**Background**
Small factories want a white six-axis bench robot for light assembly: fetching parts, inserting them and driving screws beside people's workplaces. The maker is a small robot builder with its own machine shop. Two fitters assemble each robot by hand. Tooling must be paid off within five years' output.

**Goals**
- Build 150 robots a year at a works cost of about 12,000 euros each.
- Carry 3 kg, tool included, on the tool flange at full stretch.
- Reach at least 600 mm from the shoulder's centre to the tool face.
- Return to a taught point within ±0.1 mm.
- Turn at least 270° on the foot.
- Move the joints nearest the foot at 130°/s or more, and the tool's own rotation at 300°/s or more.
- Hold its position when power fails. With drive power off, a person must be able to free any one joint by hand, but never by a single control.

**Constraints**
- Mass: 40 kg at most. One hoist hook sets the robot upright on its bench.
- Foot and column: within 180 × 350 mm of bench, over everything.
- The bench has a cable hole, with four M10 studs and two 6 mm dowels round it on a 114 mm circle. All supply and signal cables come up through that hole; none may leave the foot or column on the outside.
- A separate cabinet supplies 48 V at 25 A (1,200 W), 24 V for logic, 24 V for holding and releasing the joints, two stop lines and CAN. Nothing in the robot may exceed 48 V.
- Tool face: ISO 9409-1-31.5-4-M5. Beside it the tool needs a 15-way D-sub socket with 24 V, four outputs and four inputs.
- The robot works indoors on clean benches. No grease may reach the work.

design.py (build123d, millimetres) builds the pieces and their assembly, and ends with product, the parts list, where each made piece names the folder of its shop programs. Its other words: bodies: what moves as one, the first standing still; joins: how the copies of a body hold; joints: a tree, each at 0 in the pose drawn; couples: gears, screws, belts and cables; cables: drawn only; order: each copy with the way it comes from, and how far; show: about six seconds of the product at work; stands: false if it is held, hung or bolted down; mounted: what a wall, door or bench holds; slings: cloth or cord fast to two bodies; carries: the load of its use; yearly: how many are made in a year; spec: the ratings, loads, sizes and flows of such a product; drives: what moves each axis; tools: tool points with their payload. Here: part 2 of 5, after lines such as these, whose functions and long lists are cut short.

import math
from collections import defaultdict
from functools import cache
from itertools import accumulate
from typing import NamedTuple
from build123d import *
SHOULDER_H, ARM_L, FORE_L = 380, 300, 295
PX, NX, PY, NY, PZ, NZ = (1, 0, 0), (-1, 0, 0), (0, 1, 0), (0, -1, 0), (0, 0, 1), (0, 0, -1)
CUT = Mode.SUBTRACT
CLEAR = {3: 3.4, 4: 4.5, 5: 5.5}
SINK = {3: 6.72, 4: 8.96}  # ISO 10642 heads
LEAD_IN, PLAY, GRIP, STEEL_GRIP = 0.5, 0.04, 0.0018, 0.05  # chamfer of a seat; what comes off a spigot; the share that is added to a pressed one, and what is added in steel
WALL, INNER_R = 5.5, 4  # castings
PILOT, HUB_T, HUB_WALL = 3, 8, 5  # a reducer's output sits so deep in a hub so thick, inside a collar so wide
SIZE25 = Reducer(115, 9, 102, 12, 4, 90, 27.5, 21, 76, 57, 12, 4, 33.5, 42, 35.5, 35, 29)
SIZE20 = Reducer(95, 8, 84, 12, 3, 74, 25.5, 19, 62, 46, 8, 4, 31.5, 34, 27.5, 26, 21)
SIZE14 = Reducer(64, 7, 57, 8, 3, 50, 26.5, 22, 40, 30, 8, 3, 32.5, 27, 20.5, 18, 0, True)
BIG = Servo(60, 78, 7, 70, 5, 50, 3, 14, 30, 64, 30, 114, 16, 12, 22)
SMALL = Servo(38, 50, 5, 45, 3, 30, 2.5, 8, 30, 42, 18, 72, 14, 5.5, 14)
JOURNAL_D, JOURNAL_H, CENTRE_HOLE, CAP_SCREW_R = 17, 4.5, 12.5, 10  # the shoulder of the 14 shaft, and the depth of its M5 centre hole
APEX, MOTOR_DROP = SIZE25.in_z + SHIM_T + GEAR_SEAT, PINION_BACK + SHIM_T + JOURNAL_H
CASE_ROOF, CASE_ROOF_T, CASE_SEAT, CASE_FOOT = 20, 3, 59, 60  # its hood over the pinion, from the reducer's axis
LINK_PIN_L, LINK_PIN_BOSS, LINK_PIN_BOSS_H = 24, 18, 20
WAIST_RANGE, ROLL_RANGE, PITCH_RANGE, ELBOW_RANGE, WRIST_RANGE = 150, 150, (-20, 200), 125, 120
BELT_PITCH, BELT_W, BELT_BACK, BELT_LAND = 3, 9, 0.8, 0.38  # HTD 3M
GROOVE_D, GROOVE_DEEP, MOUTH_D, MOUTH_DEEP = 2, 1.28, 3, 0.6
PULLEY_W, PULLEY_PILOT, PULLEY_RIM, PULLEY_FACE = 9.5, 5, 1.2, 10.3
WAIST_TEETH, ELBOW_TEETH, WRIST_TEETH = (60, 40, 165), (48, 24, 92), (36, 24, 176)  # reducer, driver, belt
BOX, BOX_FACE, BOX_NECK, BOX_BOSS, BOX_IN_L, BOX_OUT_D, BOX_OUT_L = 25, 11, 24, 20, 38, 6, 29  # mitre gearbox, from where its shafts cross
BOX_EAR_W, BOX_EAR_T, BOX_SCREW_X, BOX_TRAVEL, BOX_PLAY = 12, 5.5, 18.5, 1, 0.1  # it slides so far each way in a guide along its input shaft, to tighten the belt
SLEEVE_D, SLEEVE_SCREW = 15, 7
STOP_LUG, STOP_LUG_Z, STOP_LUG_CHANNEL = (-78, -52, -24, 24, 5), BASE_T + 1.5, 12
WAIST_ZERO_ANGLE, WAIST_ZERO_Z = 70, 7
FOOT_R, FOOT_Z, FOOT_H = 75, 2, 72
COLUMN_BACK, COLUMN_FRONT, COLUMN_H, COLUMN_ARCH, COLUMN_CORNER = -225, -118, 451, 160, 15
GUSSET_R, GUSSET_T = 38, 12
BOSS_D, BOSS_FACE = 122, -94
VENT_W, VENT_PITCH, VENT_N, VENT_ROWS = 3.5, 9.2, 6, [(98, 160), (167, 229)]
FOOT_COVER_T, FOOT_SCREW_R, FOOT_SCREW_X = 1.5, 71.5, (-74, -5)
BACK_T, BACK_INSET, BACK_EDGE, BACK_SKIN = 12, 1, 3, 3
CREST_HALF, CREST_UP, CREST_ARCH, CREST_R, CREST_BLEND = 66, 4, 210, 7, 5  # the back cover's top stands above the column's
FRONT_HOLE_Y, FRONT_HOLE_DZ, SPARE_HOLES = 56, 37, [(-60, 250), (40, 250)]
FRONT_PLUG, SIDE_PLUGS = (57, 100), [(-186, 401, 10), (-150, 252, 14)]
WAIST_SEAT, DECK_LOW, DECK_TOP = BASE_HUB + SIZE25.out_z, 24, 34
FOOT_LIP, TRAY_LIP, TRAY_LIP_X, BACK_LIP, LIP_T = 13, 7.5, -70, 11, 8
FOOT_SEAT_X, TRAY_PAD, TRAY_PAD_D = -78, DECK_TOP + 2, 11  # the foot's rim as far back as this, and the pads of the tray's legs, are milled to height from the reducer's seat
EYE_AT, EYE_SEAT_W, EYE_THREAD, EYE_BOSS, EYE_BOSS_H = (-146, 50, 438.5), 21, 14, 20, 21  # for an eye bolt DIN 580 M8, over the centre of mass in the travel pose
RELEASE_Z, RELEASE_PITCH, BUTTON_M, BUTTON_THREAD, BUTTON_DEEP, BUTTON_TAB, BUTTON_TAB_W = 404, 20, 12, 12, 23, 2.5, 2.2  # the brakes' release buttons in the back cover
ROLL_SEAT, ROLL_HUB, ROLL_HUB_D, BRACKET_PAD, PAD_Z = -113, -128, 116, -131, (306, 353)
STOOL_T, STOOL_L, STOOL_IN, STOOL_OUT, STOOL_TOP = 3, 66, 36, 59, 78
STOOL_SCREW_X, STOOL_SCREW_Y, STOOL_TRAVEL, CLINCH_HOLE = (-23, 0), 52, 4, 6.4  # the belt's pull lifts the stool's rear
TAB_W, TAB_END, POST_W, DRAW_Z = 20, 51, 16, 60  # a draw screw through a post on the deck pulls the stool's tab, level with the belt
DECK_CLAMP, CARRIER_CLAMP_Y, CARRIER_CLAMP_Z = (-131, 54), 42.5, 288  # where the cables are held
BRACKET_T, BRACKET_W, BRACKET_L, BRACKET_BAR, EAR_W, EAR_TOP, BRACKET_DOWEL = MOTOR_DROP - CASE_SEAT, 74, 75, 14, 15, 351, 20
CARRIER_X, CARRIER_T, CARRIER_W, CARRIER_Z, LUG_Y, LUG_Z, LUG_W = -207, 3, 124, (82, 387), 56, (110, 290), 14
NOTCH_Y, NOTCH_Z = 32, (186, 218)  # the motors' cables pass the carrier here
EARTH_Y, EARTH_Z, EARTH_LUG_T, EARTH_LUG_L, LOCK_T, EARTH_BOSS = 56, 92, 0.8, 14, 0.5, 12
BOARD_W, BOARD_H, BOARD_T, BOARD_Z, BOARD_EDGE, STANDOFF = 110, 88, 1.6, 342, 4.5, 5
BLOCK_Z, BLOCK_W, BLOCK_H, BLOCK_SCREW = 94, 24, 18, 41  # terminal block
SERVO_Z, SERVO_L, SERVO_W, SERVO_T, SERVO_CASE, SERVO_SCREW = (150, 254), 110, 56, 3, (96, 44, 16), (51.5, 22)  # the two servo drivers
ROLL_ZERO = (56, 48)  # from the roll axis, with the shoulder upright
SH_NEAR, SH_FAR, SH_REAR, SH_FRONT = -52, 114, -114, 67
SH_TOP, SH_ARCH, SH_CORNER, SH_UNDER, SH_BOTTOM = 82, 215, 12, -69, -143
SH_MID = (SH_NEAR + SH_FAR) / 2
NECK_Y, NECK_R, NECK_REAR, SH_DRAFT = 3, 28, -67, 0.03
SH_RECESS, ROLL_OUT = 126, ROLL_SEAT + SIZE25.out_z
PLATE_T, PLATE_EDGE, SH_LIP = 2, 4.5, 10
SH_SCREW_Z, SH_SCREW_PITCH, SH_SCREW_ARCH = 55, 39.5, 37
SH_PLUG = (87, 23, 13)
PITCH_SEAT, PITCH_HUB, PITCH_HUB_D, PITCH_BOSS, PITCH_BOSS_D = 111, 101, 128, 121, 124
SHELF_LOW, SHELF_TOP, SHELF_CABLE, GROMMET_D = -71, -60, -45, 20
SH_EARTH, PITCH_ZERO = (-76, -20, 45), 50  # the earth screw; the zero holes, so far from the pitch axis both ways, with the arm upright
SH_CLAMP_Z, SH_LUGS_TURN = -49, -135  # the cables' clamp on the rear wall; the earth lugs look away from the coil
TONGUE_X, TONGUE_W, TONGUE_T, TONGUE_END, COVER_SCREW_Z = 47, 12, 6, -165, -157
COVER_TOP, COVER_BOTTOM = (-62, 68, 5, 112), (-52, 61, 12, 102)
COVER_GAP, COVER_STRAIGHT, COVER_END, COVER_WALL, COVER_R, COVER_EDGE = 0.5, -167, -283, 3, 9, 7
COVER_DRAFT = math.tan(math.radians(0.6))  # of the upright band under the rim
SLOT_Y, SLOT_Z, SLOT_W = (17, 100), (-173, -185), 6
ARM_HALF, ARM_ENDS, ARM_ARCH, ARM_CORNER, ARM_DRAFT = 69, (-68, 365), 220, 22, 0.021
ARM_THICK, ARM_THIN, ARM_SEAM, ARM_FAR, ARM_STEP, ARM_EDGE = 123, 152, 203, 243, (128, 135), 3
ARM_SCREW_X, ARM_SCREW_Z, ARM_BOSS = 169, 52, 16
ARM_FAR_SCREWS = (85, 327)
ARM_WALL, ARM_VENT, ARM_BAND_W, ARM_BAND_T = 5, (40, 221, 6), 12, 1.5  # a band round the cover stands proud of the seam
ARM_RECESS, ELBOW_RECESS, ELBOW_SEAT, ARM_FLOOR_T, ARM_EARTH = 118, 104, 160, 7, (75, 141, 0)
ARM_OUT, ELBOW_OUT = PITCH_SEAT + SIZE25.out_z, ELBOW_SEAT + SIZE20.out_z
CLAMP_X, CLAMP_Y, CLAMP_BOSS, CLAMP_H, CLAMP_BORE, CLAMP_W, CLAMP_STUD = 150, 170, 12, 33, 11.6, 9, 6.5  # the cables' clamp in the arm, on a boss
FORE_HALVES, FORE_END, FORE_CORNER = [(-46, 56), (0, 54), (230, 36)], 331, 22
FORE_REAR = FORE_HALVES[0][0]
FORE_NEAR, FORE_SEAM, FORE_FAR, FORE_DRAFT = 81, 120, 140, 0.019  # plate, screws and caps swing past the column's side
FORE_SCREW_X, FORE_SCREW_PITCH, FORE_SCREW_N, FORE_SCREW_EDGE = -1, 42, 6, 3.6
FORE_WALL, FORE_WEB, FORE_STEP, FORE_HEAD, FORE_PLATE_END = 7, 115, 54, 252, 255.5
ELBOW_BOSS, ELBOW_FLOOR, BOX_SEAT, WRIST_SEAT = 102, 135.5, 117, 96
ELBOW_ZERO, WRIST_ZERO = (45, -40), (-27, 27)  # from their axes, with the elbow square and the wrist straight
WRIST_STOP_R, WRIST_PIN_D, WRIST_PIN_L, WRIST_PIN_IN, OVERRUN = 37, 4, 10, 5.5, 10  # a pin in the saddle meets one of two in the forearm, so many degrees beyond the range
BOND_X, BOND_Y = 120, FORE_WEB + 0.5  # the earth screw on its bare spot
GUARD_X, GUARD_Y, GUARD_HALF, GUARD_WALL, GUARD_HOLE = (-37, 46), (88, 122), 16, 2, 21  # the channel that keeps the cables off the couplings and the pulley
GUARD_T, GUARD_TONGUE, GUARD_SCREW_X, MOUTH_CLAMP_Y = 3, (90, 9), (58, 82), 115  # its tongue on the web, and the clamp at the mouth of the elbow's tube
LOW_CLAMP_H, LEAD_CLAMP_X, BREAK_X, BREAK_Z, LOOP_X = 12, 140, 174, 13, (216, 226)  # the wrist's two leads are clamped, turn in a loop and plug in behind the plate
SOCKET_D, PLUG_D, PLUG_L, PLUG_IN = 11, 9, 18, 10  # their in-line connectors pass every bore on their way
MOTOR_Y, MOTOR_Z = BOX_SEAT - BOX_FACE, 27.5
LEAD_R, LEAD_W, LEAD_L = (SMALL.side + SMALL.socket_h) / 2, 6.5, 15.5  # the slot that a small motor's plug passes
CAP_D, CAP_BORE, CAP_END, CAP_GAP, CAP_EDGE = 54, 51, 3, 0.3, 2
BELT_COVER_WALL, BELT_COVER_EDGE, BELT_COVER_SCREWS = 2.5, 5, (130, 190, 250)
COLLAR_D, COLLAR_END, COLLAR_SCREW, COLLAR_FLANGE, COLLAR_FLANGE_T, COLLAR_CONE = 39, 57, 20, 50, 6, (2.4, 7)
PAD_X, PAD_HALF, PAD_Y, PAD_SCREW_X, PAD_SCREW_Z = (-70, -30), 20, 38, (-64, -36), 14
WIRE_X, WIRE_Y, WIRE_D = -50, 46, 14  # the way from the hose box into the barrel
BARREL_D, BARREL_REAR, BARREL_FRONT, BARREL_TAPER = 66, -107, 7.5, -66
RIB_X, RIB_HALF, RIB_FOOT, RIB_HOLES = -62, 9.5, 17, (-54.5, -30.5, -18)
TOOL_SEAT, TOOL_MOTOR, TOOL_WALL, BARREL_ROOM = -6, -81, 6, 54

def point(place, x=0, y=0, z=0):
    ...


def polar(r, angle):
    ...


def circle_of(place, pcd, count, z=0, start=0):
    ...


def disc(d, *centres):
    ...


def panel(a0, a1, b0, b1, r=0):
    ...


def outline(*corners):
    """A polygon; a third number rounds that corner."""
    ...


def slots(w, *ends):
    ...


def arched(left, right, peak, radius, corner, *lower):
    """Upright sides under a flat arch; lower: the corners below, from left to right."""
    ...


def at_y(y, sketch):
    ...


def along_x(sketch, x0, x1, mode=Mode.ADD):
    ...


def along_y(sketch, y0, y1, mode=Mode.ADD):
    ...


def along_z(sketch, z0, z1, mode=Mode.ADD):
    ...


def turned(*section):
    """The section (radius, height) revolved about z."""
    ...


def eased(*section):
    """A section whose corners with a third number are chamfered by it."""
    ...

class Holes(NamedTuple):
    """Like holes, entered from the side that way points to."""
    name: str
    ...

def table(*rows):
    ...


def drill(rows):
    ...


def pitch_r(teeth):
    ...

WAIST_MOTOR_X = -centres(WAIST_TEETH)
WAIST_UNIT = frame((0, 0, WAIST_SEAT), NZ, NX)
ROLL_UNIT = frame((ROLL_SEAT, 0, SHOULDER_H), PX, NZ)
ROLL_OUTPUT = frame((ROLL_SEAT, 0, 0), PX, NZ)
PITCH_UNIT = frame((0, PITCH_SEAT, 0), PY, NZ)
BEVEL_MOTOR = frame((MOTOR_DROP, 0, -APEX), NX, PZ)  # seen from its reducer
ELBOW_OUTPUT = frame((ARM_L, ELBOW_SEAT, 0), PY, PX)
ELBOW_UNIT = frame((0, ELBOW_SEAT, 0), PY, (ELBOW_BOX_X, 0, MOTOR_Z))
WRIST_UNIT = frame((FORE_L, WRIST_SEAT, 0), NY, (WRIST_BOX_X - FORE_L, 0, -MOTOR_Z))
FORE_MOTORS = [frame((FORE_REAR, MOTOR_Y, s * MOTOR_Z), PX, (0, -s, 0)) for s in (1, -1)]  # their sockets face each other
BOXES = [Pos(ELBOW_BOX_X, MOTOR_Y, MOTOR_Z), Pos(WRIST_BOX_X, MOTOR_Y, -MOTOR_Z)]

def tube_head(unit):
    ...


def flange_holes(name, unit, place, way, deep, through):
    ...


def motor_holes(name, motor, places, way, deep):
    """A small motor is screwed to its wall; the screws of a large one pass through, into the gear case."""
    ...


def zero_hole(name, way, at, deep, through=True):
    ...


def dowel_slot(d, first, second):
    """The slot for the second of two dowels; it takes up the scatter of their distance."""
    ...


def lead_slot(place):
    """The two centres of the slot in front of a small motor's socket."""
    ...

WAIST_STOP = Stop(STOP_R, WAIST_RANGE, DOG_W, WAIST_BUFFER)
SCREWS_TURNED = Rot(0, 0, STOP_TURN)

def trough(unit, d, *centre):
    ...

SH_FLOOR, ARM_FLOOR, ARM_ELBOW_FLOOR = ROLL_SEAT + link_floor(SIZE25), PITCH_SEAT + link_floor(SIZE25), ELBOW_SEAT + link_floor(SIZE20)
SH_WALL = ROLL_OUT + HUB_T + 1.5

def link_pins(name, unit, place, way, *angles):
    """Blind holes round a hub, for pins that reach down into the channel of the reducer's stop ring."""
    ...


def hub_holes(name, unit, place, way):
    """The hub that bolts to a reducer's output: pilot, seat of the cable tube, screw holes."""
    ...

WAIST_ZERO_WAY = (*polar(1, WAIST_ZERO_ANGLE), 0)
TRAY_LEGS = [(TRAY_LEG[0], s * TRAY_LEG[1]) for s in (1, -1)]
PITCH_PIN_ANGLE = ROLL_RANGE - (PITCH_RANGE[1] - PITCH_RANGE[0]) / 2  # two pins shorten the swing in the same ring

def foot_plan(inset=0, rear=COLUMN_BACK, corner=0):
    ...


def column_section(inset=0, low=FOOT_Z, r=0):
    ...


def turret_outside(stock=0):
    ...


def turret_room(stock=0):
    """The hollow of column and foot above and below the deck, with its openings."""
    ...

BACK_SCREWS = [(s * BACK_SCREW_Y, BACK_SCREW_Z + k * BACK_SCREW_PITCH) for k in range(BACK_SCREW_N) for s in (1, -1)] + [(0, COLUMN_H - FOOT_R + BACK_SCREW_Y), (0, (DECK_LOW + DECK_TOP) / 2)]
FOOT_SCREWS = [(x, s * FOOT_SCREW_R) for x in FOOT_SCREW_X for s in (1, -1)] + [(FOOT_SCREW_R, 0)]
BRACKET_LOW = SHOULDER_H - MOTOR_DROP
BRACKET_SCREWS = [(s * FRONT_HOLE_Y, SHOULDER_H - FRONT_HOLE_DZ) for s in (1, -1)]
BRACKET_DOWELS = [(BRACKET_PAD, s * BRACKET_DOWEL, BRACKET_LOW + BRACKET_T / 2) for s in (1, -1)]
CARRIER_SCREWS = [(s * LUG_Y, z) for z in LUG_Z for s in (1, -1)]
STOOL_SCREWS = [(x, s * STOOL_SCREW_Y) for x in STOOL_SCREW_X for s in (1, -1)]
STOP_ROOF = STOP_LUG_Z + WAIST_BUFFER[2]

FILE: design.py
TURRET_HOLES = table(
    Holes("waist flange seat", NZ, [(0, 0, STOP_LUG_Z)], SIZE25.od + 1, WAIST_SEAT - STOP_LUG_Z, "recess"),
    Holes("waist reducer bore", NZ, [(0, 0, WAIST_SEAT)], SIZE25.body, DECK_TOP - WAIST_SEAT, "seat", True),
    flange_holes("waist flange screws", SIZE25, WAIST_UNIT, NZ, DECK_TOP - WAIST_SEAT, True),
    Holes("cable clamp", NZ, [(*DECK_CLAMP, DECK_LOW)], 4, DECK_TOP - DECK_LOW, "tap", True),
    Holes("tray screws", NZ, [(*p, DECK_LOW) for p in TRAY_LEGS], 4, TRAY_PAD - DECK_LOW, "tap", True),
    Holes("stool screws", NZ, [(WAIST_MOTOR_X + x, y, DECK_LOW) for x, y in STOOL_SCREWS], 5, DECK_TOP - DECK_LOW, "tap", True),
    Holes("draw screw", NX, [(COLUMN_BACK, 0, DRAW_Z)], CLEAR[5] + 1, LIP_T, through=True),
    Holes("eye bolt", PZ, [EYE_AT], 8, EYE_THREAD, "tap", shallow=True),
    Holes("roll flange seat", PX, [(BOSS_FACE, 0, SHOULDER_H)], SIZE25.od + 1, BOSS_FACE - ROLL_SEAT, "recess"),
    Holes("roll reducer bore", PX, [(ROLL_SEAT, 0, SHOULDER_H)], SIZE25.body, ROLL_SEAT - BRACKET_PAD + 2, "seat", True),
    flange_holes("roll flange screws", SIZE25, ROLL_UNIT * SCREWS_TURNED, PX, 9.2, False),
    zero_hole("roll zero", PX, (COLUMN_FRONT, ROLL_ZERO[0], SHOULDER_H + ROLL_ZERO[1]), WALL + 1),
    zero_hole("waist zero", WAIST_ZERO_WAY, (*polar(FOOT_R, WAIST_ZERO_ANGLE), WAIST_ZERO_Z), WALL + 0.5),
    Holes("bracket screws", PX, [(COLUMN_FRONT, *p) for p in BRACKET_SCREWS], 5, COLUMN_FRONT - BRACKET_PAD + 2, "tap", True, (9, 2)),
    Holes("spare holes", PX, [(COLUMN_FRONT, *p) for p in SPARE_HOLES + [(s * FRONT_HOLE_Y, SHOULDER_H + FRONT_HOLE_DZ) for s in (1, -1)]], 8, WALL, through=True),
    Holes("front plugs", PX, [(COLUMN_FRONT, s * FRONT_PLUG[0], FRONT_PLUG[1]) for s in (1, -1)], 8, WALL, through=True),
    Holes("back cover screws", NX, [(COLUMN_BACK, *p) for p in BACK_SCREWS], 3, 5.5, "tap"),
    Holes("carrier screws", NX, [(CARRIER_X, *p) for p in CARRIER_SCREWS], 3, 7, "tap", True),
    Holes("bracket dowel", NX, BRACKET_DOWELS[:1], 5, 7, "ream"),
    Holes("foot cover screws", PZ, [(*p, FOOT_H) for p in FOOT_SCREWS], 3, 7.5, "tap"),
    *[Holes(f"side plug {d}", NY, [(x, -FOOT_R, z)], d, WALL, through=True) for x, z, d in SIDE_PLUGS])
VENTS = [(((k - (VENT_N - 1) / 2) * VENT_PITCH, z0 + VENT_W / 2), ((k - (VENT_N - 1) / 2) * VENT_PITCH, z1 - VENT_W / 2)) for z0, z1 in VENT_ROWS for k in range(VENT_N)]
EYE_SEAT, EYE_SEAT_Y = (EYE_AT[0] - EYE_SEAT_W / 2 - 4.2, EYE_AT[0] + EYE_SEAT_W / 2 + 4.2, EYE_AT[2], COLUMN_H + 2, 4.2), EYE_AT[1] - EYE_SEAT_W / 2
BRACKET_SEAT = (BACK_LIP + 0.5 - FOOT_R, FOOT_R - BACK_LIP - 0.5, PAD_Z[0] - 8.5, PAD_Z[1] + 8.5)
CARRIER_SEATS = [(-CARRIER_W / 2 - 0.5, CARRIER_W / 2 + 0.5, z - LUG_W, z + LUG_W) for z in LUG_Z]


def bracket_dowel_slot():
    return dowel_slot(TURRET_HOLES["bracket dowel"].d, *[(y, z) for _, y, z in BRACKET_DOWELS])


def make_turret():
    with BuildPart() as turret:
        add(turret_outside())
        add(turret_room(), mode=CUT)
        along_x(panel(*BRACKET_SEAT), BRACKET_PAD - 3, BRACKET_PAD, CUT)
        along_x(bracket_dowel_slot(), BRACKET_PAD, BRACKET_PAD + TURRET_HOLES["bracket dowel"].deep, CUT)
        for seat in CARRIER_SEATS:
            along_x(panel(*seat), CARRIER_X - 3, CARRIER_X, CUT)
        along_x(slots(VENT_W, *VENTS), COLUMN_FRONT - WALL - 1, COLUMN_FRONT + 1, CUT)
        along_z(WAIST_STOP.channel(STOP_LUG_CHANNEL, WAIST_RANGE), STOP_LUG_Z, STOP_ROOF, CUT)
        along_y(panel(*EYE_SEAT), EYE_SEAT_Y, FOOT_R, CUT)
        drill(TURRET_HOLES)
    return turret.part


def make_foot_cover():
    with BuildPart() as cover:
        with BuildSketch():
            add(foot_plan(0.5, COLUMN_FRONT + 0.3))
            for s in (1, -1):  # clears the gussets
                add(panel(COLUMN_FRONT - 5, COLUMN_FRONT + GUSSET_R + 0.5, s * (FOOT_R - GUSSET_T - 0.5), s * (FOOT_R + 5), 1), mode=CUT)
            add(disc(CLEAR[3], *FOOT_SCREWS), mode=CUT)
        extrude(amount=FOOT_COVER_T)
    return cover.part


BUTTONS = [((3.5 - axis) * RELEASE_PITCH, RELEASE_Z) for axis in range(1, 7)] + [(0, RELEASE_Z + RELEASE_PITCH)]  # one for each axis, and above them the one that must be held with it
BACK_COVER_HOLES = table(Holes("screws", PX, [(0, *p) for p in BACK_SCREWS], CLEAR[3], BACK_T, through=True),
                         Holes("buttons", PX, [(BACK_SKIN - BACK_T, *p) for p in BUTTONS], BUTTON_M + 0.2, BACK_SKIN, through=True))


def back_cover_plan():
    with BuildSketch() as plan:
        add(column_section(BACK_INSET, FOOT_Z + 2, 6))
        add(arched(-CREST_HALF, CREST_HALF, COLUMN_H + CREST_UP, CREST_ARCH, CREST_R, (-CREST_HALF, SHOULDER_H), (CREST_HALF, SHOULDER_H)))
        fillet(plan.vertices().filter_by(lambda v: abs(abs(v.X) - CREST_HALF) < 0.01).group_by(Axis.Y)[0], CREST_BLEND)
    return plan.sketch


def back_cover_pocket():
    return column_section(BACK_LIP, DECK_TOP + 5, 9)


def make_back_cover():
    with BuildPart() as cover:
        along_x(back_cover_plan(), -BACK_T, 0)
        fillet(cover.edges().group_by(Axis.X)[0], BACK_EDGE)
        along_x(back_cover_pocket(), BACK_SKIN - BACK_T, 0, CUT)
        drill(BACK_COVER_HOLES)
    return cover.part


STOOL_H, TAB_X = STOOL_TOP - DECK_TOP - STOOL_T, -STOOL_L / 2 - STOOL_T
STOOL_SLOTS = [[(x + s * STOOL_TRAVEL / 2, y) for s in (-1, 1)] for x, y in STOOL_SCREWS]
STOOL_HOLES = table(Holes("motor screws", PZ, circle_of(Location(), BIG.pcd, 4, start=45), CLEAR[BIG.bolt], STOOL_T, through=True),
                    Holes("clinch nut", NX, [(TAB_X - STOOL_T, 0, DRAW_Z - STOOL_TOP)], CLINCH_HOLE, STOOL_T, through=True))


def make_motor_stool():
    """Carries the waist motor on the deck, and slides on its slots to tighten the belt; all its screws are reached from the column's open back. z = 0 is the motor's seat."""
    t, a, h, end = STOOL_T, STOOL_IN, STOOL_H, TAB_END - STOOL_TOP
    upper = [(STOOL_OUT, -h), (a + t, -h, t), (a + t, 0, 2 * t)]
    lower = [(a, -t, t), (a, -h - t, 2 * t), (STOOL_OUT, -h - t)]
    left = lambda side: [(-c[0], *c[1:]) for c in side[::-1]]
    with BuildPart() as stool:
        along_x(outline(*upper, *left(upper), *left(lower), *lower), -STOOL_L / 2, STOOL_L / 2)
        along_y(outline((0, 0), (TAB_X - t, 0, 2 * t), (TAB_X - t, end), (TAB_X, end), (TAB_X, -t, t), (0, -t)), -TAB_W / 2, TAB_W / 2)
        along_z(disc(BIG.pilot + 0.3), -t, 0, CUT)
        along_z(slots(CLEAR[5], *STOOL_SLOTS), -h - t, -h, CUT)
        drill(STOOL_HOLES)
    return stool.part


ROLL_MOTOR = ROLL_UNIT * BEVEL_MOTOR
BRACKET_HALF = FRONT_HOLE_Y + EAR_W / 2 - 1
BRACKET_HOLES = table(
    Holes("motor pilot", NZ, [point(ROLL_MOTOR)], BIG.pilot, BRACKET_T, "seat", True),
    motor_holes("motor screws", BIG, [ROLL_MOTOR], NZ, BRACKET_T),
    Holes("ear screws", PX, [(BRACKET_PAD, *p) for p in BRACKET_SCREWS], CLEAR[5], BRACKET_BAR, through=True),
    Holes("dowels", PX, BRACKET_DOWELS, 5, 6, "ream"))
BRACKET_PLAN = [(BRACKET_PAD, BRACKET_HALF), (BRACKET_PAD - BRACKET_BAR, BRACKET_HALF), (BRACKET_PAD - BRACKET_BAR, BRACKET_W / 2, 9), (BRACKET_PAD - BRACKET_L, BRACKET_W / 2, 5)]
BRACKET_PLAN += [(c[0], -c[1], *c[2:]) for c in BRACKET_PLAN[::-1]]
EARS = [(BRACKET_PAD - BRACKET_BAR, BRACKET_PAD, s * (BRACKET_HALF - EAR_W), s * BRACKET_HALF) for s in (1, -1)]


def make_roll_motor_bracket():
    with BuildPart() as bracket:
        along_z(outline(*BRACKET_PLAN), BRACKET_LOW, BRACKET_LOW + BRACKET_T)
        for ear in EARS:
            along_z(panel(*ear), BRACKET_LOW + BRACKET_T, EAR_TOP)
        drill(BRACKET_HOLES)
    return bracket.part


BOARD_PLUG_PITCH, BOARD_PLUG_Y, BOARD_ROW_Y = 17.5, -32, -14  # one plug for each axis, and a row for the others
BOARD_PLUGS = {"tool": (-42, BOARD_ROW_Y), "lower driver": (-13, BOARD_ROW_Y), "upper driver": (21, BOARD_ROW_Y), "supply": (46, BOARD_ROW_Y), "release": (0, BOARD_H / 2 - BOARD_EDGE),
               **{axis: ((axis - 3.5) * BOARD_PLUG_PITCH, BOARD_PLUG_Y) for axis in range(1, 7)}}
CELL_Y, CELL_PINS, CELL_PEGS = 25, 52, (23.25, 6)  # holder of the AA cell
SERVO_SCREWS = [(a * SERVO_SCREW[0], b * SERVO_SCREW[1]) for a in (1, -1) for b in (1, -1)]
BOARD_SCREWS = [(a * (BOARD_W / 2 - BOARD_EDGE), b * (BOARD_H / 2 - BOARD_EDGE)) for a in (1, -1) for b in (1, -1)]
CARRIER_HOLES = table(
    Holes("standoffs", PZ, [(a, BOARD_Z + b, CARRIER_T) for a, b in BOARD_SCREWS], 3, CARRIER_T, "tap", True),
    Holes("servo drivers", PZ, [(a, z + b, CARRIER_T) for z in SERVO_Z for a, b in SERVO_SCREWS], 3, CARRIER_T, "tap", True),
    Holes("terminal block", PZ, [(s * BLOCK_SCREW, BLOCK_Z, CARRIER_T) for s in (1, -1)], 3, CARRIER_T, "tap", True))
CARRIER_CLAMPS, CARRIER_EARTHS = [(s * CARRIER_CLAMP_Y, CARRIER_CLAMP_Z) for s in (1, -1)], [(s * EARTH_Y, EARTH_Z) for s in (1, -1)]


def make_carrier():
    with BuildPart() as carrier:
        with BuildSketch():
            add(panel(-CARRIER_W / 2, CARRIER_W / 2, *CARRIER_Z, 3))
            add([panel(s * NOTCH_Y, s * CARRIER_W, *NOTCH_Z, 4) for s in (1, -1)], mode=CUT)
            add([disc(CLEAR[3], *CARRIER_SCREWS), disc(CLEAR[4], *CARRIER_EARTHS, *CARRIER_CLAMPS)], mode=CUT)
        extrude(amount=CARRIER_T)
        drill(CARRIER_HOLES)
    return carrier.part


def make_junction_board():
    with BuildPart() as board:
        with BuildSketch():
            Rectangle(BOARD_W, BOARD_H)
            add([disc(3.2, *BOARD_SCREWS), disc(2.6, *[(s * CELL_PEGS[0], CELL_Y - s * CELL_PEGS[1]) for s in (1, -1)])], mode=CUT)
        extrude(amount=BOARD_T)
    return board.part


# ---------------------------------------------------------------- shoulder
def shoulder_section(bottom=SH_BOTTOM):
    return arched(SH_NEAR, SH_FAR, SH_TOP, SH_ARCH, SH_CORNER, (SH_NEAR, SH_UNDER), (NECK_Y, SH_UNDER - SH_DRAFT * (NECK_Y - SH_NEAR), NECK_R), (NECK_Y, bottom), (SH_FAR, bottom))


def shoulder_inside(inset):
    return arched(SH_NEAR + inset, SH_FAR - inset, SH_TOP - inset, SH_ARCH - inset, max(SH_CORNER - inset, 6), (SH_NEAR + inset, SHELF_TOP, 5), (SH_FAR - inset, SHELF_TOP, 5))

def shoulder_outside(stock=0):
    with BuildPart() as body:
        along_x(shoulder_section(), SH_REAR - stock, SH_FRONT + stock)
        lowest = SH_UNDER - SH_DRAFT * (SH_MID - SH_NEAR) - 0.5
        corner = lambda y: at_y(y, outline((SH_REAR - 20, lowest + SH_DRAFT * abs(y - SH_MID)), (NECK_REAR + SH_DRAFT * abs(y - SH_MID), lowest + SH_DRAFT * abs(y - SH_MID), INNER_R),
                                           (NECK_REAR + SH_DRAFT * abs(y - SH_MID), SH_BOTTOM - 20), (SH_REAR - 20, SH_BOTTOM - 20)))
        loft([corner(y) for y in (SH_NEAR - 1, SH_MID, SH_FAR + 1)], ruled=True, mode=CUT)  # the neck is shorter than the head
        loft([at_y(y, disc(PITCH_BOSS_D + (PITCH_BOSS - y) / 7)) for y in (SH_FAR - 5, PITCH_BOSS + stock)], ruled=True)
    return body.part


ROLL_PIN = link_pins("stop pin", SIZE25, ROLL_OUTPUT, NX, 90)
CASE_PAD = (-CASE_FOOT / 2 - 1, CASE_FOOT / 2 + 1, PITCH_SEAT - APEX - CASE_FOOT / 2 - 1, PITCH_SEAT - APEX + CASE_FOOT / 2 + 1, 8)


def shoulder_room(stock=0):
    rear, front = SH_WALL, SH_FRONT - LIP_T
    with BuildPart() as head:
        along_x(shoulder_inside(WALL), SH_REAR + WALL, front)
        fillet(head.edges().group_by(Axis.X)[0], INNER_R)
        along_x(disc(SH_RECESS + 2 * WALL), SH_REAR, rear, CUT)
        along_x(panel(SH_NEAR, 0, SHELF_TOP, SH_TOP), SH_REAR, rear, CUT)
        along_x(disc(LINK_PIN_BOSS, ROLL_PIN.at[0][1:]), SH_FLOOR, SH_FLOOR + LINK_PIN_BOSS_H, CUT)
        along_x(disc(EARTH_BOSS, SH_EARTH[1:]), SH_FLOOR, SH_EARTH[0] + stock, CUT)
        along_y(disc(PITCH_HUB_D), PITCH_HUB, SH_FAR, CUT)
        along_z(panel(*CASE_PAD), SHELF_TOP - 1, stock - CASE_SEAT, CUT)
    with BuildPart() as neck:
        along_z(panel(NECK_REAR + WALL + 2, front, NECK_Y + WALL, SH_FAR - WALL, 5), SH_BOTTOM - 1, SHELF_LOW)
        fillet(neck.edges().group_by(Axis.Z)[-1], INNER_R)
    with BuildPart() as room:
        add([head.part, neck.part])
        along_x(shoulder_inside(SH_LIP), front, SH_FRONT + stock + 1)
        along_x(panel(NECK_Y + SH_LIP + 1, SH_FAR - SH_LIP - 1, SH_BOTTOM - 1, SHELF_LOW - INNER_R), front - 5, SH_FRONT + stock + 1)
        along_y(disc(SIZE25.body - 6), PITCH_HUB - 1, PITCH_SEAT + 2)
        along_y(disc(SIZE25.od - 5), PITCH_SEAT + 2, PITCH_BOSS + stock + 1)
        along_z(disc(BIG.pilot - 6, (0, PITCH_SEAT - APEX)), SHELF_LOW - 1, SHELF_TOP + 4)
        along_x(disc(tube_head(SIZE25) - 6), ROLL_OUT - PILOT - 3, rear + 1)
        along_x(disc(SH_RECESS - 5), SH_REAR - stock - 1, ROLL_OUT - PILOT - 2)
    return room.part


def shoulder_tongues():
    """Four tongues reach down into the motor cover."""
    with BuildPart() as tongues:
        for x in (-TONGUE_X, TONGUE_X):
            for y in (COVER_TOP[2] + COVER_WALL, COVER_TOP[3] - COVER_WALL - TONGUE_T):
                along_y(panel(x - TONGUE_W / 2, x + TONGUE_W / 2, TONGUE_END, SH_BOTTOM + 14, 3), y, y + TONGUE_T)
    return tongues.part


def shoulder_screws():
    near, far, neck, r = SH_NEAR + PLATE_EDGE, SH_FAR - PLATE_EDGE, NECK_Y + PLATE_EDGE, SH_ARCH - PLATE_EDGE
    rows = [SH_SCREW_Z - k * SH_SCREW_PITCH for k in range(5)] + [SH_BOTTOM + PLATE_EDGE]
    return ([(far, z) for z in rows] + [(near, z) for z in rows[:4]] + [(neck, z) for z in rows[4:]] + [(NECK_Y - NECK_R + 5, SH_UNDER + 3)]
            + [(SH_MID + k * SH_SCREW_ARCH, SH_TOP - SH_ARCH + math.sqrt(r ** 2 - (k * SH_SCREW_ARCH) ** 2)) for k in (-1, 0, 1)])


PITCH_MOTOR = PITCH_UNIT * BEVEL_MOTOR
MOTOR_SEAT = (-BIG.side / 2 - 1, BIG.side / 2 + 1, PITCH_SEAT - APEX - BIG.side / 2 - 1, PITCH_SEAT - APEX + BIG.side / 2 + 1, 8.5)
ROLL_SPOT = SIZE25.out_pcd + 9
SHOULDER_HOLES = table(
    Holes("boss recess", NX, [(SH_REAR, 0, 0)], SH_RECESS, ROLL_OUT - PILOT - SH_REAR, "recess"),
    *hub_holes("roll", SIZE25, ROLL_OUTPUT, NX),
    ROLL_PIN,
    zero_hole("roll zero", NX, (SH_REAR, *ROLL_ZERO), WALL + 1),
    zero_hole("pitch zero", PY, (PITCH_ZERO, SH_FAR, -PITCH_ZERO), WALL + 1),
    Holes("earth screw", NX, [(SH_FLOOR, *SH_EARTH[1:])], 4, SH_EARTH[0] - SH_FLOOR, "tap", True),
    Holes("cable clamp", NX, [(SH_FLOOR, 0, SH_CLAMP_Z)], 4, SH_WALL - SH_FLOOR, "tap", True),
    Holes("plate screws", PX, [(SH_FRONT, *p) for p in shoulder_screws()], 3, 7, "tap"),
    Holes("pitch flange seat", PY, [(0, PITCH_BOSS, 0)], SIZE25.od + 1, PITCH_BOSS - PITCH_SEAT, "recess"),
    Holes("pitch reducer bore", PY, [(0, PITCH_SEAT, 0)], SIZE25.body, PITCH_SEAT - PITCH_HUB, "seat", True),
    flange_holes("pitch flange screws", SIZE25, PITCH_UNIT * SCREWS_TURNED, PY, PITCH_SEAT - PITCH_HUB, True),
    Holes("far tongues", PY, [(s * TONGUE_X, COVER_TOP[3] - COVER_WALL, COVER_SCREW_Z) for s in (1, -1)], 3, TONGUE_T, "tap", True),
    Holes("near tongues", NY, [(s * TONGUE_X, COVER_TOP[2] + COVER_WALL, COVER_SCREW_Z) for s in (1, -1)], 3, TONGUE_T, "tap", True),
    Holes("motor pilot", NZ, [point(PITCH_MOTOR)], BIG.pilot, MOTOR_DROP - CASE_SEAT, "seat", True),
    motor_holes("motor screws", BIG, [PITCH_MOTOR], NZ, MOTOR_DROP - CASE_SEAT),
    Holes("motor cable", NZ, [(SHELF_CABLE, PITCH_SEAT - APEX, SHELF_LOW)], GROMMET_D, SHELF_TOP - SHELF_LOW, through=True))


def make_shoulder_housing():
    with BuildPart() as housing:
        add(shoulder_outside())
        add(shoulder_room(), mode=CUT)
        add(shoulder_tongues())
        along_z(panel(*MOTOR_SEAT), SHELF_LOW - 1, -MOTOR_DROP, CUT)
        along_x(disc(ROLL_SPOT), ROLL_OUT + HUB_T, ROLL_OUT + HUB_T + 3, CUT)
        along_x(trough(SIZE25, SH_RECESS), SH_REAR, SH_FLOOR, CUT)
        drill(SHOULDER_HOLES)
    return housing.part


def make_shoulder_plate():
    with BuildPart() as plate:
        with BuildSketch():
            add(shoulder_section())
            add([disc(CLEAR[3], *shoulder_screws()), disc(SH_PLUG[2], SH_PLUG[:2])], mode=CUT)
        extrude(amount=PLATE_T)
    return plate.part


COVER_RIM, COVER_FLARE = SH_BOTTOM - COVER_GAP, COVER_DRAFT * (COVER_SCREW_Z - COVER_STRAIGHT)
COVER_HOLES = table(*[Holes(name, way, [(s * TONGUE_X, y, COVER_SCREW_Z) for s in (1, -1)], CLEAR[3], COVER_WALL + 0.2, through=True)
                      for name, way, y in (("near screws", NY, COVER_TOP[2] - COVER_FLARE), ("far screws", PY, COVER_TOP[3] + COVER_FLARE))])


def motor_cover_tub(inset=0):
    """The cover's outside, or with an inset the room in it."""
    ring = lambda z, box, less: Plane.XY.offset(z) * panel(box[0] + less, box[1] - less, box[2] + less, box[3] - less, COVER_R - less)
    with BuildPart() as tub:
        loft([ring(COVER_RIM, COVER_TOP, inset - COVER_DRAFT * (COVER_RIM - COVER_STRAIGHT)), ring(COVER_STRAIGHT, COVER_TOP, inset), ring(COVER_END + inset, COVER_BOTTOM, inset)], ruled=True)
        fillet(tub.edges().group_by(Axis.Z)[0], COVER_EDGE - inset)
    return tub.part


def motor_cover_vents():
    return slots(SLOT_W, *[((SLOT_Y[0] + SLOT_W / 2, z), (SLOT_Y[1] - SLOT_W / 2, z)) for z in SLOT_Z])


def make_motor_cover():
    with BuildPart() as cover:
        add(motor_cover_tub())
        add(motor_cover_tub(COVER_WALL), mode=CUT)
        along_x(motor_cover_vents(), 0, COVER_TOP[1] + 1, CUT)
        drill(COVER_HOLES)
    return cover.part


# ---------------------------------------------------------------- upper arm
def arm_section(y, inset=0):
    """The outline at y; it is widest at the seam."""
    inset += ARM_DRAFT * abs(y - ARM_SEAM)
    half, r, rear, front = ARM_HALF - inset, ARM_ARCH - inset, ARM_ENDS[0] + inset, ARM_ENDS[1] - inset
    rise = r - math.sqrt(r ** 2 - half ** 2)
    with BuildSketch() as sketch:
        with BuildLine():
            Line((rear + rise, -half), (front - rise, -half))
            ThreePointArc((front - rise, -half), (front, 0), (front - rise, half))
            Line((front - rise, half), (rear + rise, half))
            ThreePointArc((rear + rise, half), (rear, 0), (rear + rise, -half))
        make_face()
        fillet(sketch.vertices(), ARM_CORNER - inset)
    return at_y(y, sketch.sketch)


def arm_tub(inset=0, seam=ARM_SEAM):
    """The stepped body of the upper arm, or with an inset the room in it."""
    step = [(ARM_STEP[0] - inset, ARM_THICK - 5), (ARM_STEP[0] - inset, ARM_THICK + inset), (ARM_STEP[1] - inset, ARM_THIN + inset), (ARM_ENDS[1] + 5, ARM_THIN + inset), (ARM_ENDS[1] + 5, ARM_THICK - 5)]
    with BuildPart() as tub:
        loft([arm_section(ARM_THICK + inset, inset), arm_section(ARM_SEAM, inset)], ruled=True)
        along_z(outline(*step), -ARM_HALF - 5, ARM_HALF + 5, CUT)
        fillet([e for e in tub.edges() if e.bounding_box().max.Y < ARM_THIN + inset + 0.1], ARM_EDGE)
        if seam > ARM_SEAM:
            extrude(arm_section(ARM_SEAM, inset), seam - ARM_SEAM, dir=PY)
    return tub.part


ARM_SCREW_AT = [(ARM_SCREW_X, s * ARM_SCREW_Z) for s in (1, -1)]
COVER_SCREW_AT = [(x, s * ARM_SCREW_Z) for x in ARM_FAR_SCREWS for s in (1, -1)]


PITCH_PINS = link_pins("pitch stop pins", SIZE25, PITCH_UNIT, NY, 90 - PITCH_PIN_ANGLE, 90 + PITCH_PIN_ANGLE)
ELBOW_PIN = link_pins("elbow stop pin", SIZE20, Pos(ARM_L, 0, 0) * ELBOW_UNIT, NY, 0)


def arm_bosses():
    return slots(ARM_BOSS, *[((x, z), (x, math.copysign(ARM_HALF, z))) for x, z in ARM_SCREW_AT + COVER_SCREW_AT])


def arm_room(stock=0):
    with BuildPart() as room:
        add(arm_tub(ARM_WALL, ARM_SEAM + stock + 1))
        along_y(arm_bosses(), ARM_THICK, ARM_SEAM + stock + 2, CUT)
        along_y(disc(ARM_RECESS + 2 * ARM_WALL + 6), ARM_THICK, ARM_FLOOR + ARM_FLOOR_T, CUT)
        along_y(disc(SIZE25.out_d + 2 * ARM_WALL), ARM_THICK, ARM_OUT + HUB_T + 1.5, CUT)
        along_y(disc(ELBOW_RECESS + 2 * ARM_WALL, (ARM_L, 0)), ARM_THIN, ARM_ELBOW_FLOOR + ARM_FLOOR_T, CUT)
        along_y(disc(SIZE20.out_d + 2 * ARM_WALL, (ARM_L, 0)), ARM_THIN, ELBOW_OUT + HUB_T + 1.5, CUT)
        for x, y, z in PITCH_PINS.at + ELBOW_PIN.at:
            along_y(disc(LINK_PIN_BOSS, (x, z)), y, y + LINK_PIN_BOSS_H, CUT)
        along_y(disc(EARTH_BOSS, ARM_EARTH[::2]), ARM_THICK, ARM_EARTH[1] + stock, CUT)
        along_y(disc(CLAMP_BOSS, (CLAMP_X, 0)), ARM_THIN, CLAMP_Y + stock, CUT)
    return room.part


def elbow_dish():
    """The cast dish that takes the elbow reducer; it is milled to size."""
    with BuildPart() as dish:
        loft([at_y(ARM_THIN - 1, disc(ELBOW_RECESS - 3, (ARM_L, 0))), at_y(ELBOW_OUT - PILOT - 2, disc(ELBOW_RECESS - 6, (ARM_L, 0)))], ruled=True)
    return dish.part


ARM_HOLES = table(
    Holes("pitch recess", NY, [(0, ARM_THICK, 0)], ARM_RECESS, ARM_OUT - PILOT - ARM_THICK, "recess"),
    *hub_holes("pitch", SIZE25, PITCH_UNIT, NY),
    Holes("elbow recess", NY, [(ARM_L, ARM_THIN, 0)], ELBOW_RECESS, ELBOW_OUT - PILOT - ARM_THIN, "recess"),
    *hub_holes("elbow", SIZE20, ELBOW_OUTPUT, NY),
    Holes("cover screws", NY, [(x, ARM_THIN, z) for x, z in ARM_SCREW_AT], CLEAR[5], ARM_SEAM - ARM_THIN, through=True, head=(10.5, 5.5)),
    Holes("blanking screws", NY, [(x, ARM_THIN, z) for x, z in COVER_SCREW_AT if x > ARM_L], 5, 17, "tap", head=(10.5, 5.5)),  # they close two threads for a user's fittings
    PITCH_PINS, ELBOW_PIN,
    zero_hole("pitch zero", NY, (-PITCH_ZERO, ARM_THICK, -PITCH_ZERO), ARM_WALL + 1.5),
    zero_hole("elbow zero", NY, (ARM_L + ELBOW_ZERO[1], ARM_THIN, -ELBOW_ZERO[0]), ARM_WALL + 1.5),
    Holes("earth screw", PY, [ARM_EARTH], 4, 8, "tap"),
    Holes("pitch spot face", PY, [(0, ARM_OUT + HUB_T + 1.5, 0)], SIZE25.out_pcd + 10, 1.5, "recess"),
    Holes("elbow spot face", PY, [(ARM_L, ELBOW_OUT + HUB_T + 1.5, 0)], SIZE20.out_pcd + 10, 1.5, "recess"),
    Holes("cable clamp", PY, [(CLAMP_X, CLAMP_Y, 0)], 4, 8, "tap"),
    Holes("far cover screws", PY, [(x, ARM_SEAM, z) for x, z in COVER_SCREW_AT], 5, 12, "tap"))


def make_upper_arm():
    with BuildPart() as arm:
        add(arm_tub())
        add([arm_room(), elbow_dish()], mode=CUT)
        along_y(trough(SIZE25, ARM_RECESS), ARM_THICK, ARM_FLOOR, CUT)
        along_y(trough(SIZE20, ELBOW_RECESS, (ARM_L, 0)), ARM_THIN, ARM_ELBOW_FLOOR, CUT)
        drill(ARM_HOLES)
    return arm.part


def arm_cover_tub(inset=0, seam=ARM_SEAM):
    """The cover's outside with its band, or with an inset the room in it."""
    band = [] if inset else [(ARM_SEAM, -ARM_BAND_T), (ARM_SEAM + ARM_BAND_W, -ARM_BAND_T), (ARM_SEAM + ARM_BAND_W + ARM_BAND_T, 0)]
    rings = [arm_section(*ring) for ring in (*(band or [(ARM_SEAM, inset)]), (ARM_FAR - inset, inset))]
    with BuildPart() as tub:
        loft(rings, ruled=True)
        fillet(tub.edges().group_by(Axis.Y)[-1], ARM_EDGE + 6 - inset)
        if seam < ARM_SEAM:
            extrude(rings[0], ARM_SEAM - seam, dir=NY)
    return tub.part


def arm_cover_room(stock=0):
    with BuildPart() as room:
        add(arm_cover_tub(ARM_WALL - 1, ARM_SEAM - stock - 1))
        along_y(arm_bosses(), ARM_SEAM - stock - 2, ARM_FAR, CUT)
    return room.part


ARM_COVER_HOLES = table(
    Holes("cover screws", NY, [(x, ARM_SEAM, z) for x, z in ARM_SCREW_AT], 5, 11, "tap"),
    Holes("far cover screws", PY, [(x, ARM_FAR, z) for x, z in COVER_SCREW_AT], CLEAR[5], ARM_FAR - ARM_SEAM, through=True, head=(10.5, 5.5)),
    Holes("vent", NZ, [(*ARM_VENT[:2], -ARM_HALF)], ARM_VENT[2], ARM_WALL + 1, through=True))


def make_arm_cover():
    with BuildPart() as cover:
        add(arm_cover_tub())
        add(arm_cover_room(), mode=CUT)
        drill(ARM_COVER_HOLES)
    return cover.part


# ---------------------------------------------------------------- forearm
def fore_half(x):
    for (x0, h0), (x1, h1) in zip(FORE_HALVES, FORE_HALVES[1:]):
        if x <= x1:
            return h0 + (h1 - h0) * (x - x0) / (x1 - x0)
    return FORE_HALVES[-1][1]


def fore_outline(inset=0, rear=FORE_REAR, end=None, corner=0):
    """Tapered sides; the wrist end is rounded, or cut off at end."""
    bends = [(x, h - inset) for x, h in FORE_HALVES[1:] if x > rear]
    side = [(rear, fore_half(rear) - inset, *[corner] * bool(corner)), *bends, (end or FORE_END - inset, FORE_HALVES[-1][1] - inset, corner or 2 if end else FORE_CORNER - inset)]
    return outline(*[(c[0], -c[1], *c[2:]) for c in side], *side[::-1])


def fore_section(y, inset=0, rear=FORE_REAR):
    return at_y(y, fore_outline(inset + FORE_DRAFT * (y - FORE_NEAR), rear))


def forearm_outside(stock=0):
    with BuildPart() as boss:  # flush with the rear
        loft([at_y(y, disc(ELBOW_BOSS - (y - FORE_FAR) / 20)) for y in (FORE_FAR, ELBOW_SEAT + stock)], ruled=True)
        along_z(panel(-ELBOW_BOSS, FORE_REAR - stock, FORE_FAR, ELBOW_SEAT + 5), -60, 60, CUT)
    with BuildPart() as body:
        loft([fore_section(y, rear=FORE_REAR - stock) for y in (FORE_NEAR - stock, FORE_FAR)], ruled=True)
        along_z(outline((FORE_STEP + stock, FORE_SEAM + stock), (FORE_END + 5, FORE_SEAM + stock), (FORE_END + 5, FORE_FAR + 1), (FORE_STEP + stock * 0.7, FORE_FAR + 1)), -60, 60, CUT)
        add(boss.part)
    return body.part


def forearm_room(stock=0):
    with BuildPart() as room:
        along_y(fore_outline(FORE_WALL, FORE_REAR + FORE_WALL, FORE_HEAD, INNER_R + 1), FORE_NEAR - stock - 1, ELBOW_FLOOR)
        along_z(outline((FORE_STEP - 6, FORE_WEB), (FORE_END, FORE_WEB), (FORE_END, FORE_FAR), (FORE_STEP + 8, FORE_FAR), (FORE_STEP + 8, FORE_SEAM + 2), (FORE_STEP - 6, FORE_SEAM + 2)), -60, 60, CUT)
        along_y(disc(SIZE20.body - 6), ELBOW_FLOOR - 1, ELBOW_SEAT + stock + 1)
        along_y(disc(SIZE14.body - 6, (FORE_L, 0)), WRIST_SEAT - 2, FORE_SEAM + stock + 1)
        along_y(disc(SIZE14.od - 4, (FORE_L, 0)), FORE_NEAR - stock - 1, WRIST_SEAT - 2)
        for spot in (BOND_SPOT, GUARD_SEAT) if stock else ():
            along_y(panel(max(spot[0], FORE_STEP - 6), *spot[1:]), BOND_Y - stock, BOND_Y, CUT)
    return room.part


def fore_screws():
    sides = [(x := FORE_SCREW_X + k * FORE_SCREW_PITCH, s * (fore_half(x) - FORE_SCREW_EDGE)) for k in range(FORE_SCREW_N) for s in (1, -1)]
    return sides + [(FORE_REAR + FORE_SCREW_EDGE, s * (MOTOR_Z + SMALL.side / 2 + 2)) for s in (1, -1)]


BELT_COVER_AT = [(x, s * (fore_half(x) - 4.5)) for x in BELT_COVER_SCREWS for s in (1, -1)]
COLLAR_SCREWS = [(a * COLLAR_SCREW, b * COLLAR_SCREW) for a in (1, -1) for b in (1, -1)]
BOX_SCREWS = [(s * BOX_SCREW_X, 0) for s in (1, -1)]
BOX_GUIDES = [(x - BOX_NECK - 4, x + BOX / 2 + 4, z - (BOX + BOX_PLAY) / 2, z + (BOX + BOX_PLAY) / 2, 4.2) for x, _, z in map(point, BOXES)]
BOX_SEATS = [(x - BOX_IN_L + 3, x + BOX_NECK + 4, z - BOX_EAR_W / 2 - 1, z + BOX_EAR_W / 2 + 1, 4.2) for x, _, z in map(point, BOXES)]
FORE_LEADS = [lead_slot(place) for place in FORE_MOTORS]
WRIST_STOP_ANGLE = 180 - WRIST_RANGE - OVERRUN - 2 * math.degrees(math.asin(WRIST_PIN_D / 2 / WRIST_STOP_R))
BOND_SPOT = (BOND_X - EARTH_LUG_L - 4, BOND_X + 6, -6, 6, 4.2)
GUARD_SEAT = (GUARD_X[1] - 4, GUARD_TONGUE[0] + 2, -GUARD_TONGUE[1] - 0.5, GUARD_TONGUE[1] + 0.5, 4.2)
LOW_CLAMPS = [(LEAD_CLAMP_X, FORE_WEB, 0)] + [(BREAK_X + PLUG_L / 2, FORE_WEB, -s * BREAK_Z) for s in (1, -1)]
FORE_HOLES = table(
    Holes("earth screw", NY, [(BOND_X, BOND_Y, 0)], 4, FORE_SEAM - BOND_Y, "tap", True),
    Holes("guard screws", NY, [(x, BOND_Y, 0) for x in GUARD_SCREW_X], 4, FORE_SEAM - BOND_Y, "tap", True),
    Holes("cable clamps", NY, LOW_CLAMPS, 4, FORE_SEAM - FORE_WEB, "tap", True),
    Holes("wrist flange seat", NY, [(FORE_L, FORE_NEAR, 0)], SIZE14.od + 1, WRIST_SEAT - FORE_NEAR, "recess"),
    Holes("wrist reducer bore", NY, [(FORE_L, WRIST_SEAT, 0)], SIZE14.body, FORE_SEAM - WRIST_SEAT, "seat", True),
    Holes("plate screws", NY, [(x, FORE_NEAR, z) for x, z in fore_screws()], 3, 7, "tap"),
    Holes("elbow reducer bore", PY, [(0, ELBOW_SEAT, 0)], SIZE20.body, ELBOW_SEAT - ELBOW_FLOOR, "seat", True),
    flange_holes("elbow flange screws", SIZE20, ELBOW_UNIT, PY, 10, False),
    zero_hole("elbow zero", PY, (ELBOW_ZERO[0], FORE_FAR, ELBOW_ZERO[1]), FORE_FAR - ELBOW_FLOOR + 1),
    zero_hole("wrist zero", PY, (FORE_L + WRIST_ZERO[0], FORE_SEAM, WRIST_ZERO[1]), FORE_SEAM - FORE_NEAR),
    Holes("wrist stop pins", NY, [(FORE_L + x, FORE_NEAR, z) for s in (1, -1) for x, z in [polar(WRIST_STOP_R, s * WRIST_STOP_ANGLE)]], WRIST_PIN_D, WRIST_PIN_IN, "ream"),
    Holes("wrist flange screws", PY, circle_of(WRIST_UNIT, SIZE14.pcd, SIZE14.bolts, WRIST_SEAT - FORE_SEAM), CLEAR[3], FORE_SEAM - WRIST_SEAT, through=True),
    Holes("gearbox shafts", PY, [(x, FORE_SEAM, z) for x, _, z in map(point, BOXES)], BOX_BOSS + 2 * BOX_TRAVEL + 0.5, FORE_SEAM - BOX_SEAT, through=True),
    Holes("gearbox screws", PY, [(x + a, FORE_SEAM, z + b) for x, _, z in map(point, BOXES) for a, b in BOX_SCREWS], 4 + 2 * BOX_TRAVEL, FORE_SEAM - BOX_SEAT, through=True),
    Holes("belt cover screws", PY, [(x, FORE_SEAM, z) for x, z in BELT_COVER_AT], 3, 6, "tap"),
    Holes("motor pilots", NX, [point(m) for m in FORE_MOTORS], SMALL.pilot, FORE_WALL, "seat", True),
    motor_holes("motor screws", SMALL, FORE_MOTORS, NX, FORE_WALL))


def make_forearm():
    with BuildPart() as forearm:
        add(forearm_outside())
        add(forearm_room(), mode=CUT)
        for seat in BOX_GUIDES + BOX_SEATS:
            along_y(panel(*seat), FORE_NEAR, BOX_SEAT, CUT)
        along_x(slots(LEAD_W, *[[p[1:] for p in ends] for ends in FORE_LEADS]), FORE_REAR, FORE_REAR + FORE_WALL, CUT)
        for spot in (BOND_SPOT, GUARD_SEAT):
            along_y(panel(*spot), FORE_WEB - 1, BOND_Y, CUT)
        drill(FORE_HOLES)
    return forearm.part


def make_cable_guard():
    """Its walls stand between the two couplings and its floor before the elbow's pulley; a rib carries the clamp at the tube's mouth."""
    inner, floor, low = GUARD_HALF - GUARD_WALL, GUARD_Y[1] - GUARD_WALL, MOUTH_CLAMP_Y - 6
    with BuildPart() as guard:
        along_y(panel(*GUARD_X, -GUARD_HALF, GUARD_HALF), *GUARD_Y)
        along_y(panel(*GUARD_X, -inner, inner), GUARD_Y[0], floor, CUT)
        for x in (CLAMP_H, GUARD_X[1] - GUARD_T):
            along_y(panel(x, x + GUARD_T, -inner, inner), low, floor)
        along_y(panel(GUARD_X[1] - GUARD_T, GUARD_TONGUE[0], -GUARD_TONGUE[1], GUARD_TONGUE[1], 2), BOND_Y - GUARD_T, BOND_Y)
        along_y(disc(GUARD_HOLE), floor, GUARD_Y[1], CUT)
        along_y(disc(CLEAR[4], *[(x, 0) for x in GUARD_SCREW_X]), BOND_Y - GUARD_T, BOND_Y, CUT)
        along_x(slots(CLEAR[4], ((low - 1, 0), (MOUTH_CLAMP_Y, 0))), CLAMP_H, CLAMP_H + GUARD_T, CUT)
    return guard.part


def make_forearm_plate():
    """With the caps off it swings out about the hose's fitting, so that the wrist's plugs are reached with the wrist on."""
    with BuildPart() as plate:
        with BuildSketch():
            add(fore_outline(end=FORE_L))
            Circle(FORE_PLATE_END, mode=Mode.INTERSECT)
            add([disc(CLEAR[3], *fore_screws(), *COLLAR_SCREWS), disc(COLLAR_D + 3)], mode=CUT)
        extrude(amount=PLATE_T)
    return plate.part


def make_belt_cover():
    def tub(inset):
        with BuildPart() as body:
            loft([fore_section(y, inset, FORE_STEP + 0.5 - inset) for y in (FORE_SEAM - inset, FORE_FAR - inset)], ruled=True)
            fillet(body.edges().group_by(Axis.Y)[-1].sort_by(Axis.X)[1:], BELT_COVER_EDGE - inset)
        return body.part

    with BuildPart() as room:
        add(tub(BELT_COVER_WALL))
        along_y(slots(7.5, *[((x, z), (x, z * 1.2)) for x, z in BELT_COVER_AT]), FORE_SEAM - 5, FORE_FAR, CUT)
    with BuildPart() as cover:
        add(tub(0))
        add(room.part, mode=CUT)
        along_y(disc(CLEAR[3], *BELT_COVER_AT), FORE_SEAM, FORE_FAR + 1, CUT)
    return cover.part


def cap_section(length):
    """A cup over a small motor; z = 0 is the motor's rear end."""
    return eased((0, 0), (CAP_BORE / 2, 0), (CAP_BORE / 2, length, 0.4), (CAP_D / 2, length, 0.4), (CAP_D / 2, -CAP_END, CAP_EDGE - 0.5), (0, -CAP_END))


FORE_CAP, WRIST_CAP = cap_section(SMALL.length - CAP_GAP), cap_section(SMALL.length - CAP_GAP + BARREL_REAR - TOOL_MOTOR)
CAP_HOLES = table(Holes("screws", NZ, [(s * CAP_SCREW_R, 0, -CAP_END) for s in (1, -1)], CLEAR[3], CAP_END, through=True))


def motor_cap(section):
    with BuildPart() as cap:
        add(turned(*section))
        drill(CAP_HOLES)
    return cap.part


def make_forearm_cap():
    return motor_cap(FORE_CAP)


def make_wrist_cap():
    return motor_cap(WRIST_CAP)


def shaft_screws(name, d, length, size):
    """At each end of a coupling, a set screw bears on the flat of an 8 mm shaft."""
    return Holes(name, PX, [(d / 2, 0, z) for z in (SLEEVE_SCREW, length - SLEEVE_SCREW)], size, d / 2 - 2, "tap", True)


COUPLING_X, COUPLING_L = RIB_HOLES[0] - SLEEVE_SCREW, RIB_HOLES[1] - RIB_HOLES[0] + 2 * SLEEVE_SCREW
SLEEVE_HOLES = table(Holes("bore", PZ, [(0, 0, COUPLING_L)], SMALL.shaft, COUPLING_L, "ream", True), shaft_screws("set screws", SLEEVE_D, COUPLING_L, 3))

def make_coupling_sleeve():
    with BuildPart() as sleeve:
        along_z(disc(SLEEVE_D), 0, COUPLING_L)
        chamfer(sleeve.edges().filter_by(GeomType.CIRCLE), LEAD_IN)
        drill(SLEEVE_HOLES)
    return sleeve.part


# ---------------------------------------------------------------- pulleys on the reducers' inputs
def pulley_section(unit, teeth):
    """z = 0 bears on the end of the reducer's input shaft."""
    r, bore, low = pitch_r(teeth) - BELT_LAND, (unit.bore - 1 if unit.bore else 10) / 2, PULLEY_PILOT - PULLEY_W
    return eased((bore, low), (r, low, 0.3), (r, PULLEY_PILOT, 0.3), (unit.in_d / 2, PULLEY_PILOT, 0.4), (unit.in_d / 2, 0), (bore, 0))


def pulley_holes(unit, teeth):
    low = PULLEY_PILOT - PULLEY_W
    flutes = lambda name, d, deep: Holes(name, NZ, circle_of(Location(), 2 * (pitch_r(teeth) - BELT_LAND - deep) + d, teeth, low), d, PULLEY_W, through=True)
    return table(flutes("mouths of the grooves", MOUTH_D, MOUTH_DEEP), flutes("grooves", GROOVE_D, GROOVE_DEEP),
                 Holes("screws", NZ, circle_of(Location(), unit.in_pcd, 6, low), CLEAR[3], -low, through=True, head=(SINK[3],)))


def reducer_pulley(unit, teeth):
    with BuildPart() as pulley:
        add(turned(*pulley_section(unit, teeth)))
        drill(pulley_holes(unit, teeth))
    return pulley.part


def make_waist_pulley():
    return reducer_pulley(SIZE25, WAIST_TEETH[0])


def make_elbow_pulley():
    return reducer_pulley(SIZE20, ELBOW_TEETH[0])


def make_wrist_pulley():
    return reducer_pulley(SIZE14, WRIST_TEETH[0])


# ---------------------------------------------------------------- wrist
PAD_SCREWS = [(x, s * PAD_SCREW_Z) for x in PAD_SCREW_X for s in (1, -1)]
PAD_DOWELS = [(PAD_SCREW_X[1], PAD_Y, 0), (WIRE_X, PAD_Y, -PAD_SCREW_Z)]
WIRE_SLOT = ((WIRE_X, 0), (WIRE_X, PAD_HALF + 2))
WRIST_OUT = WRIST_SEAT - SIZE14.out_z
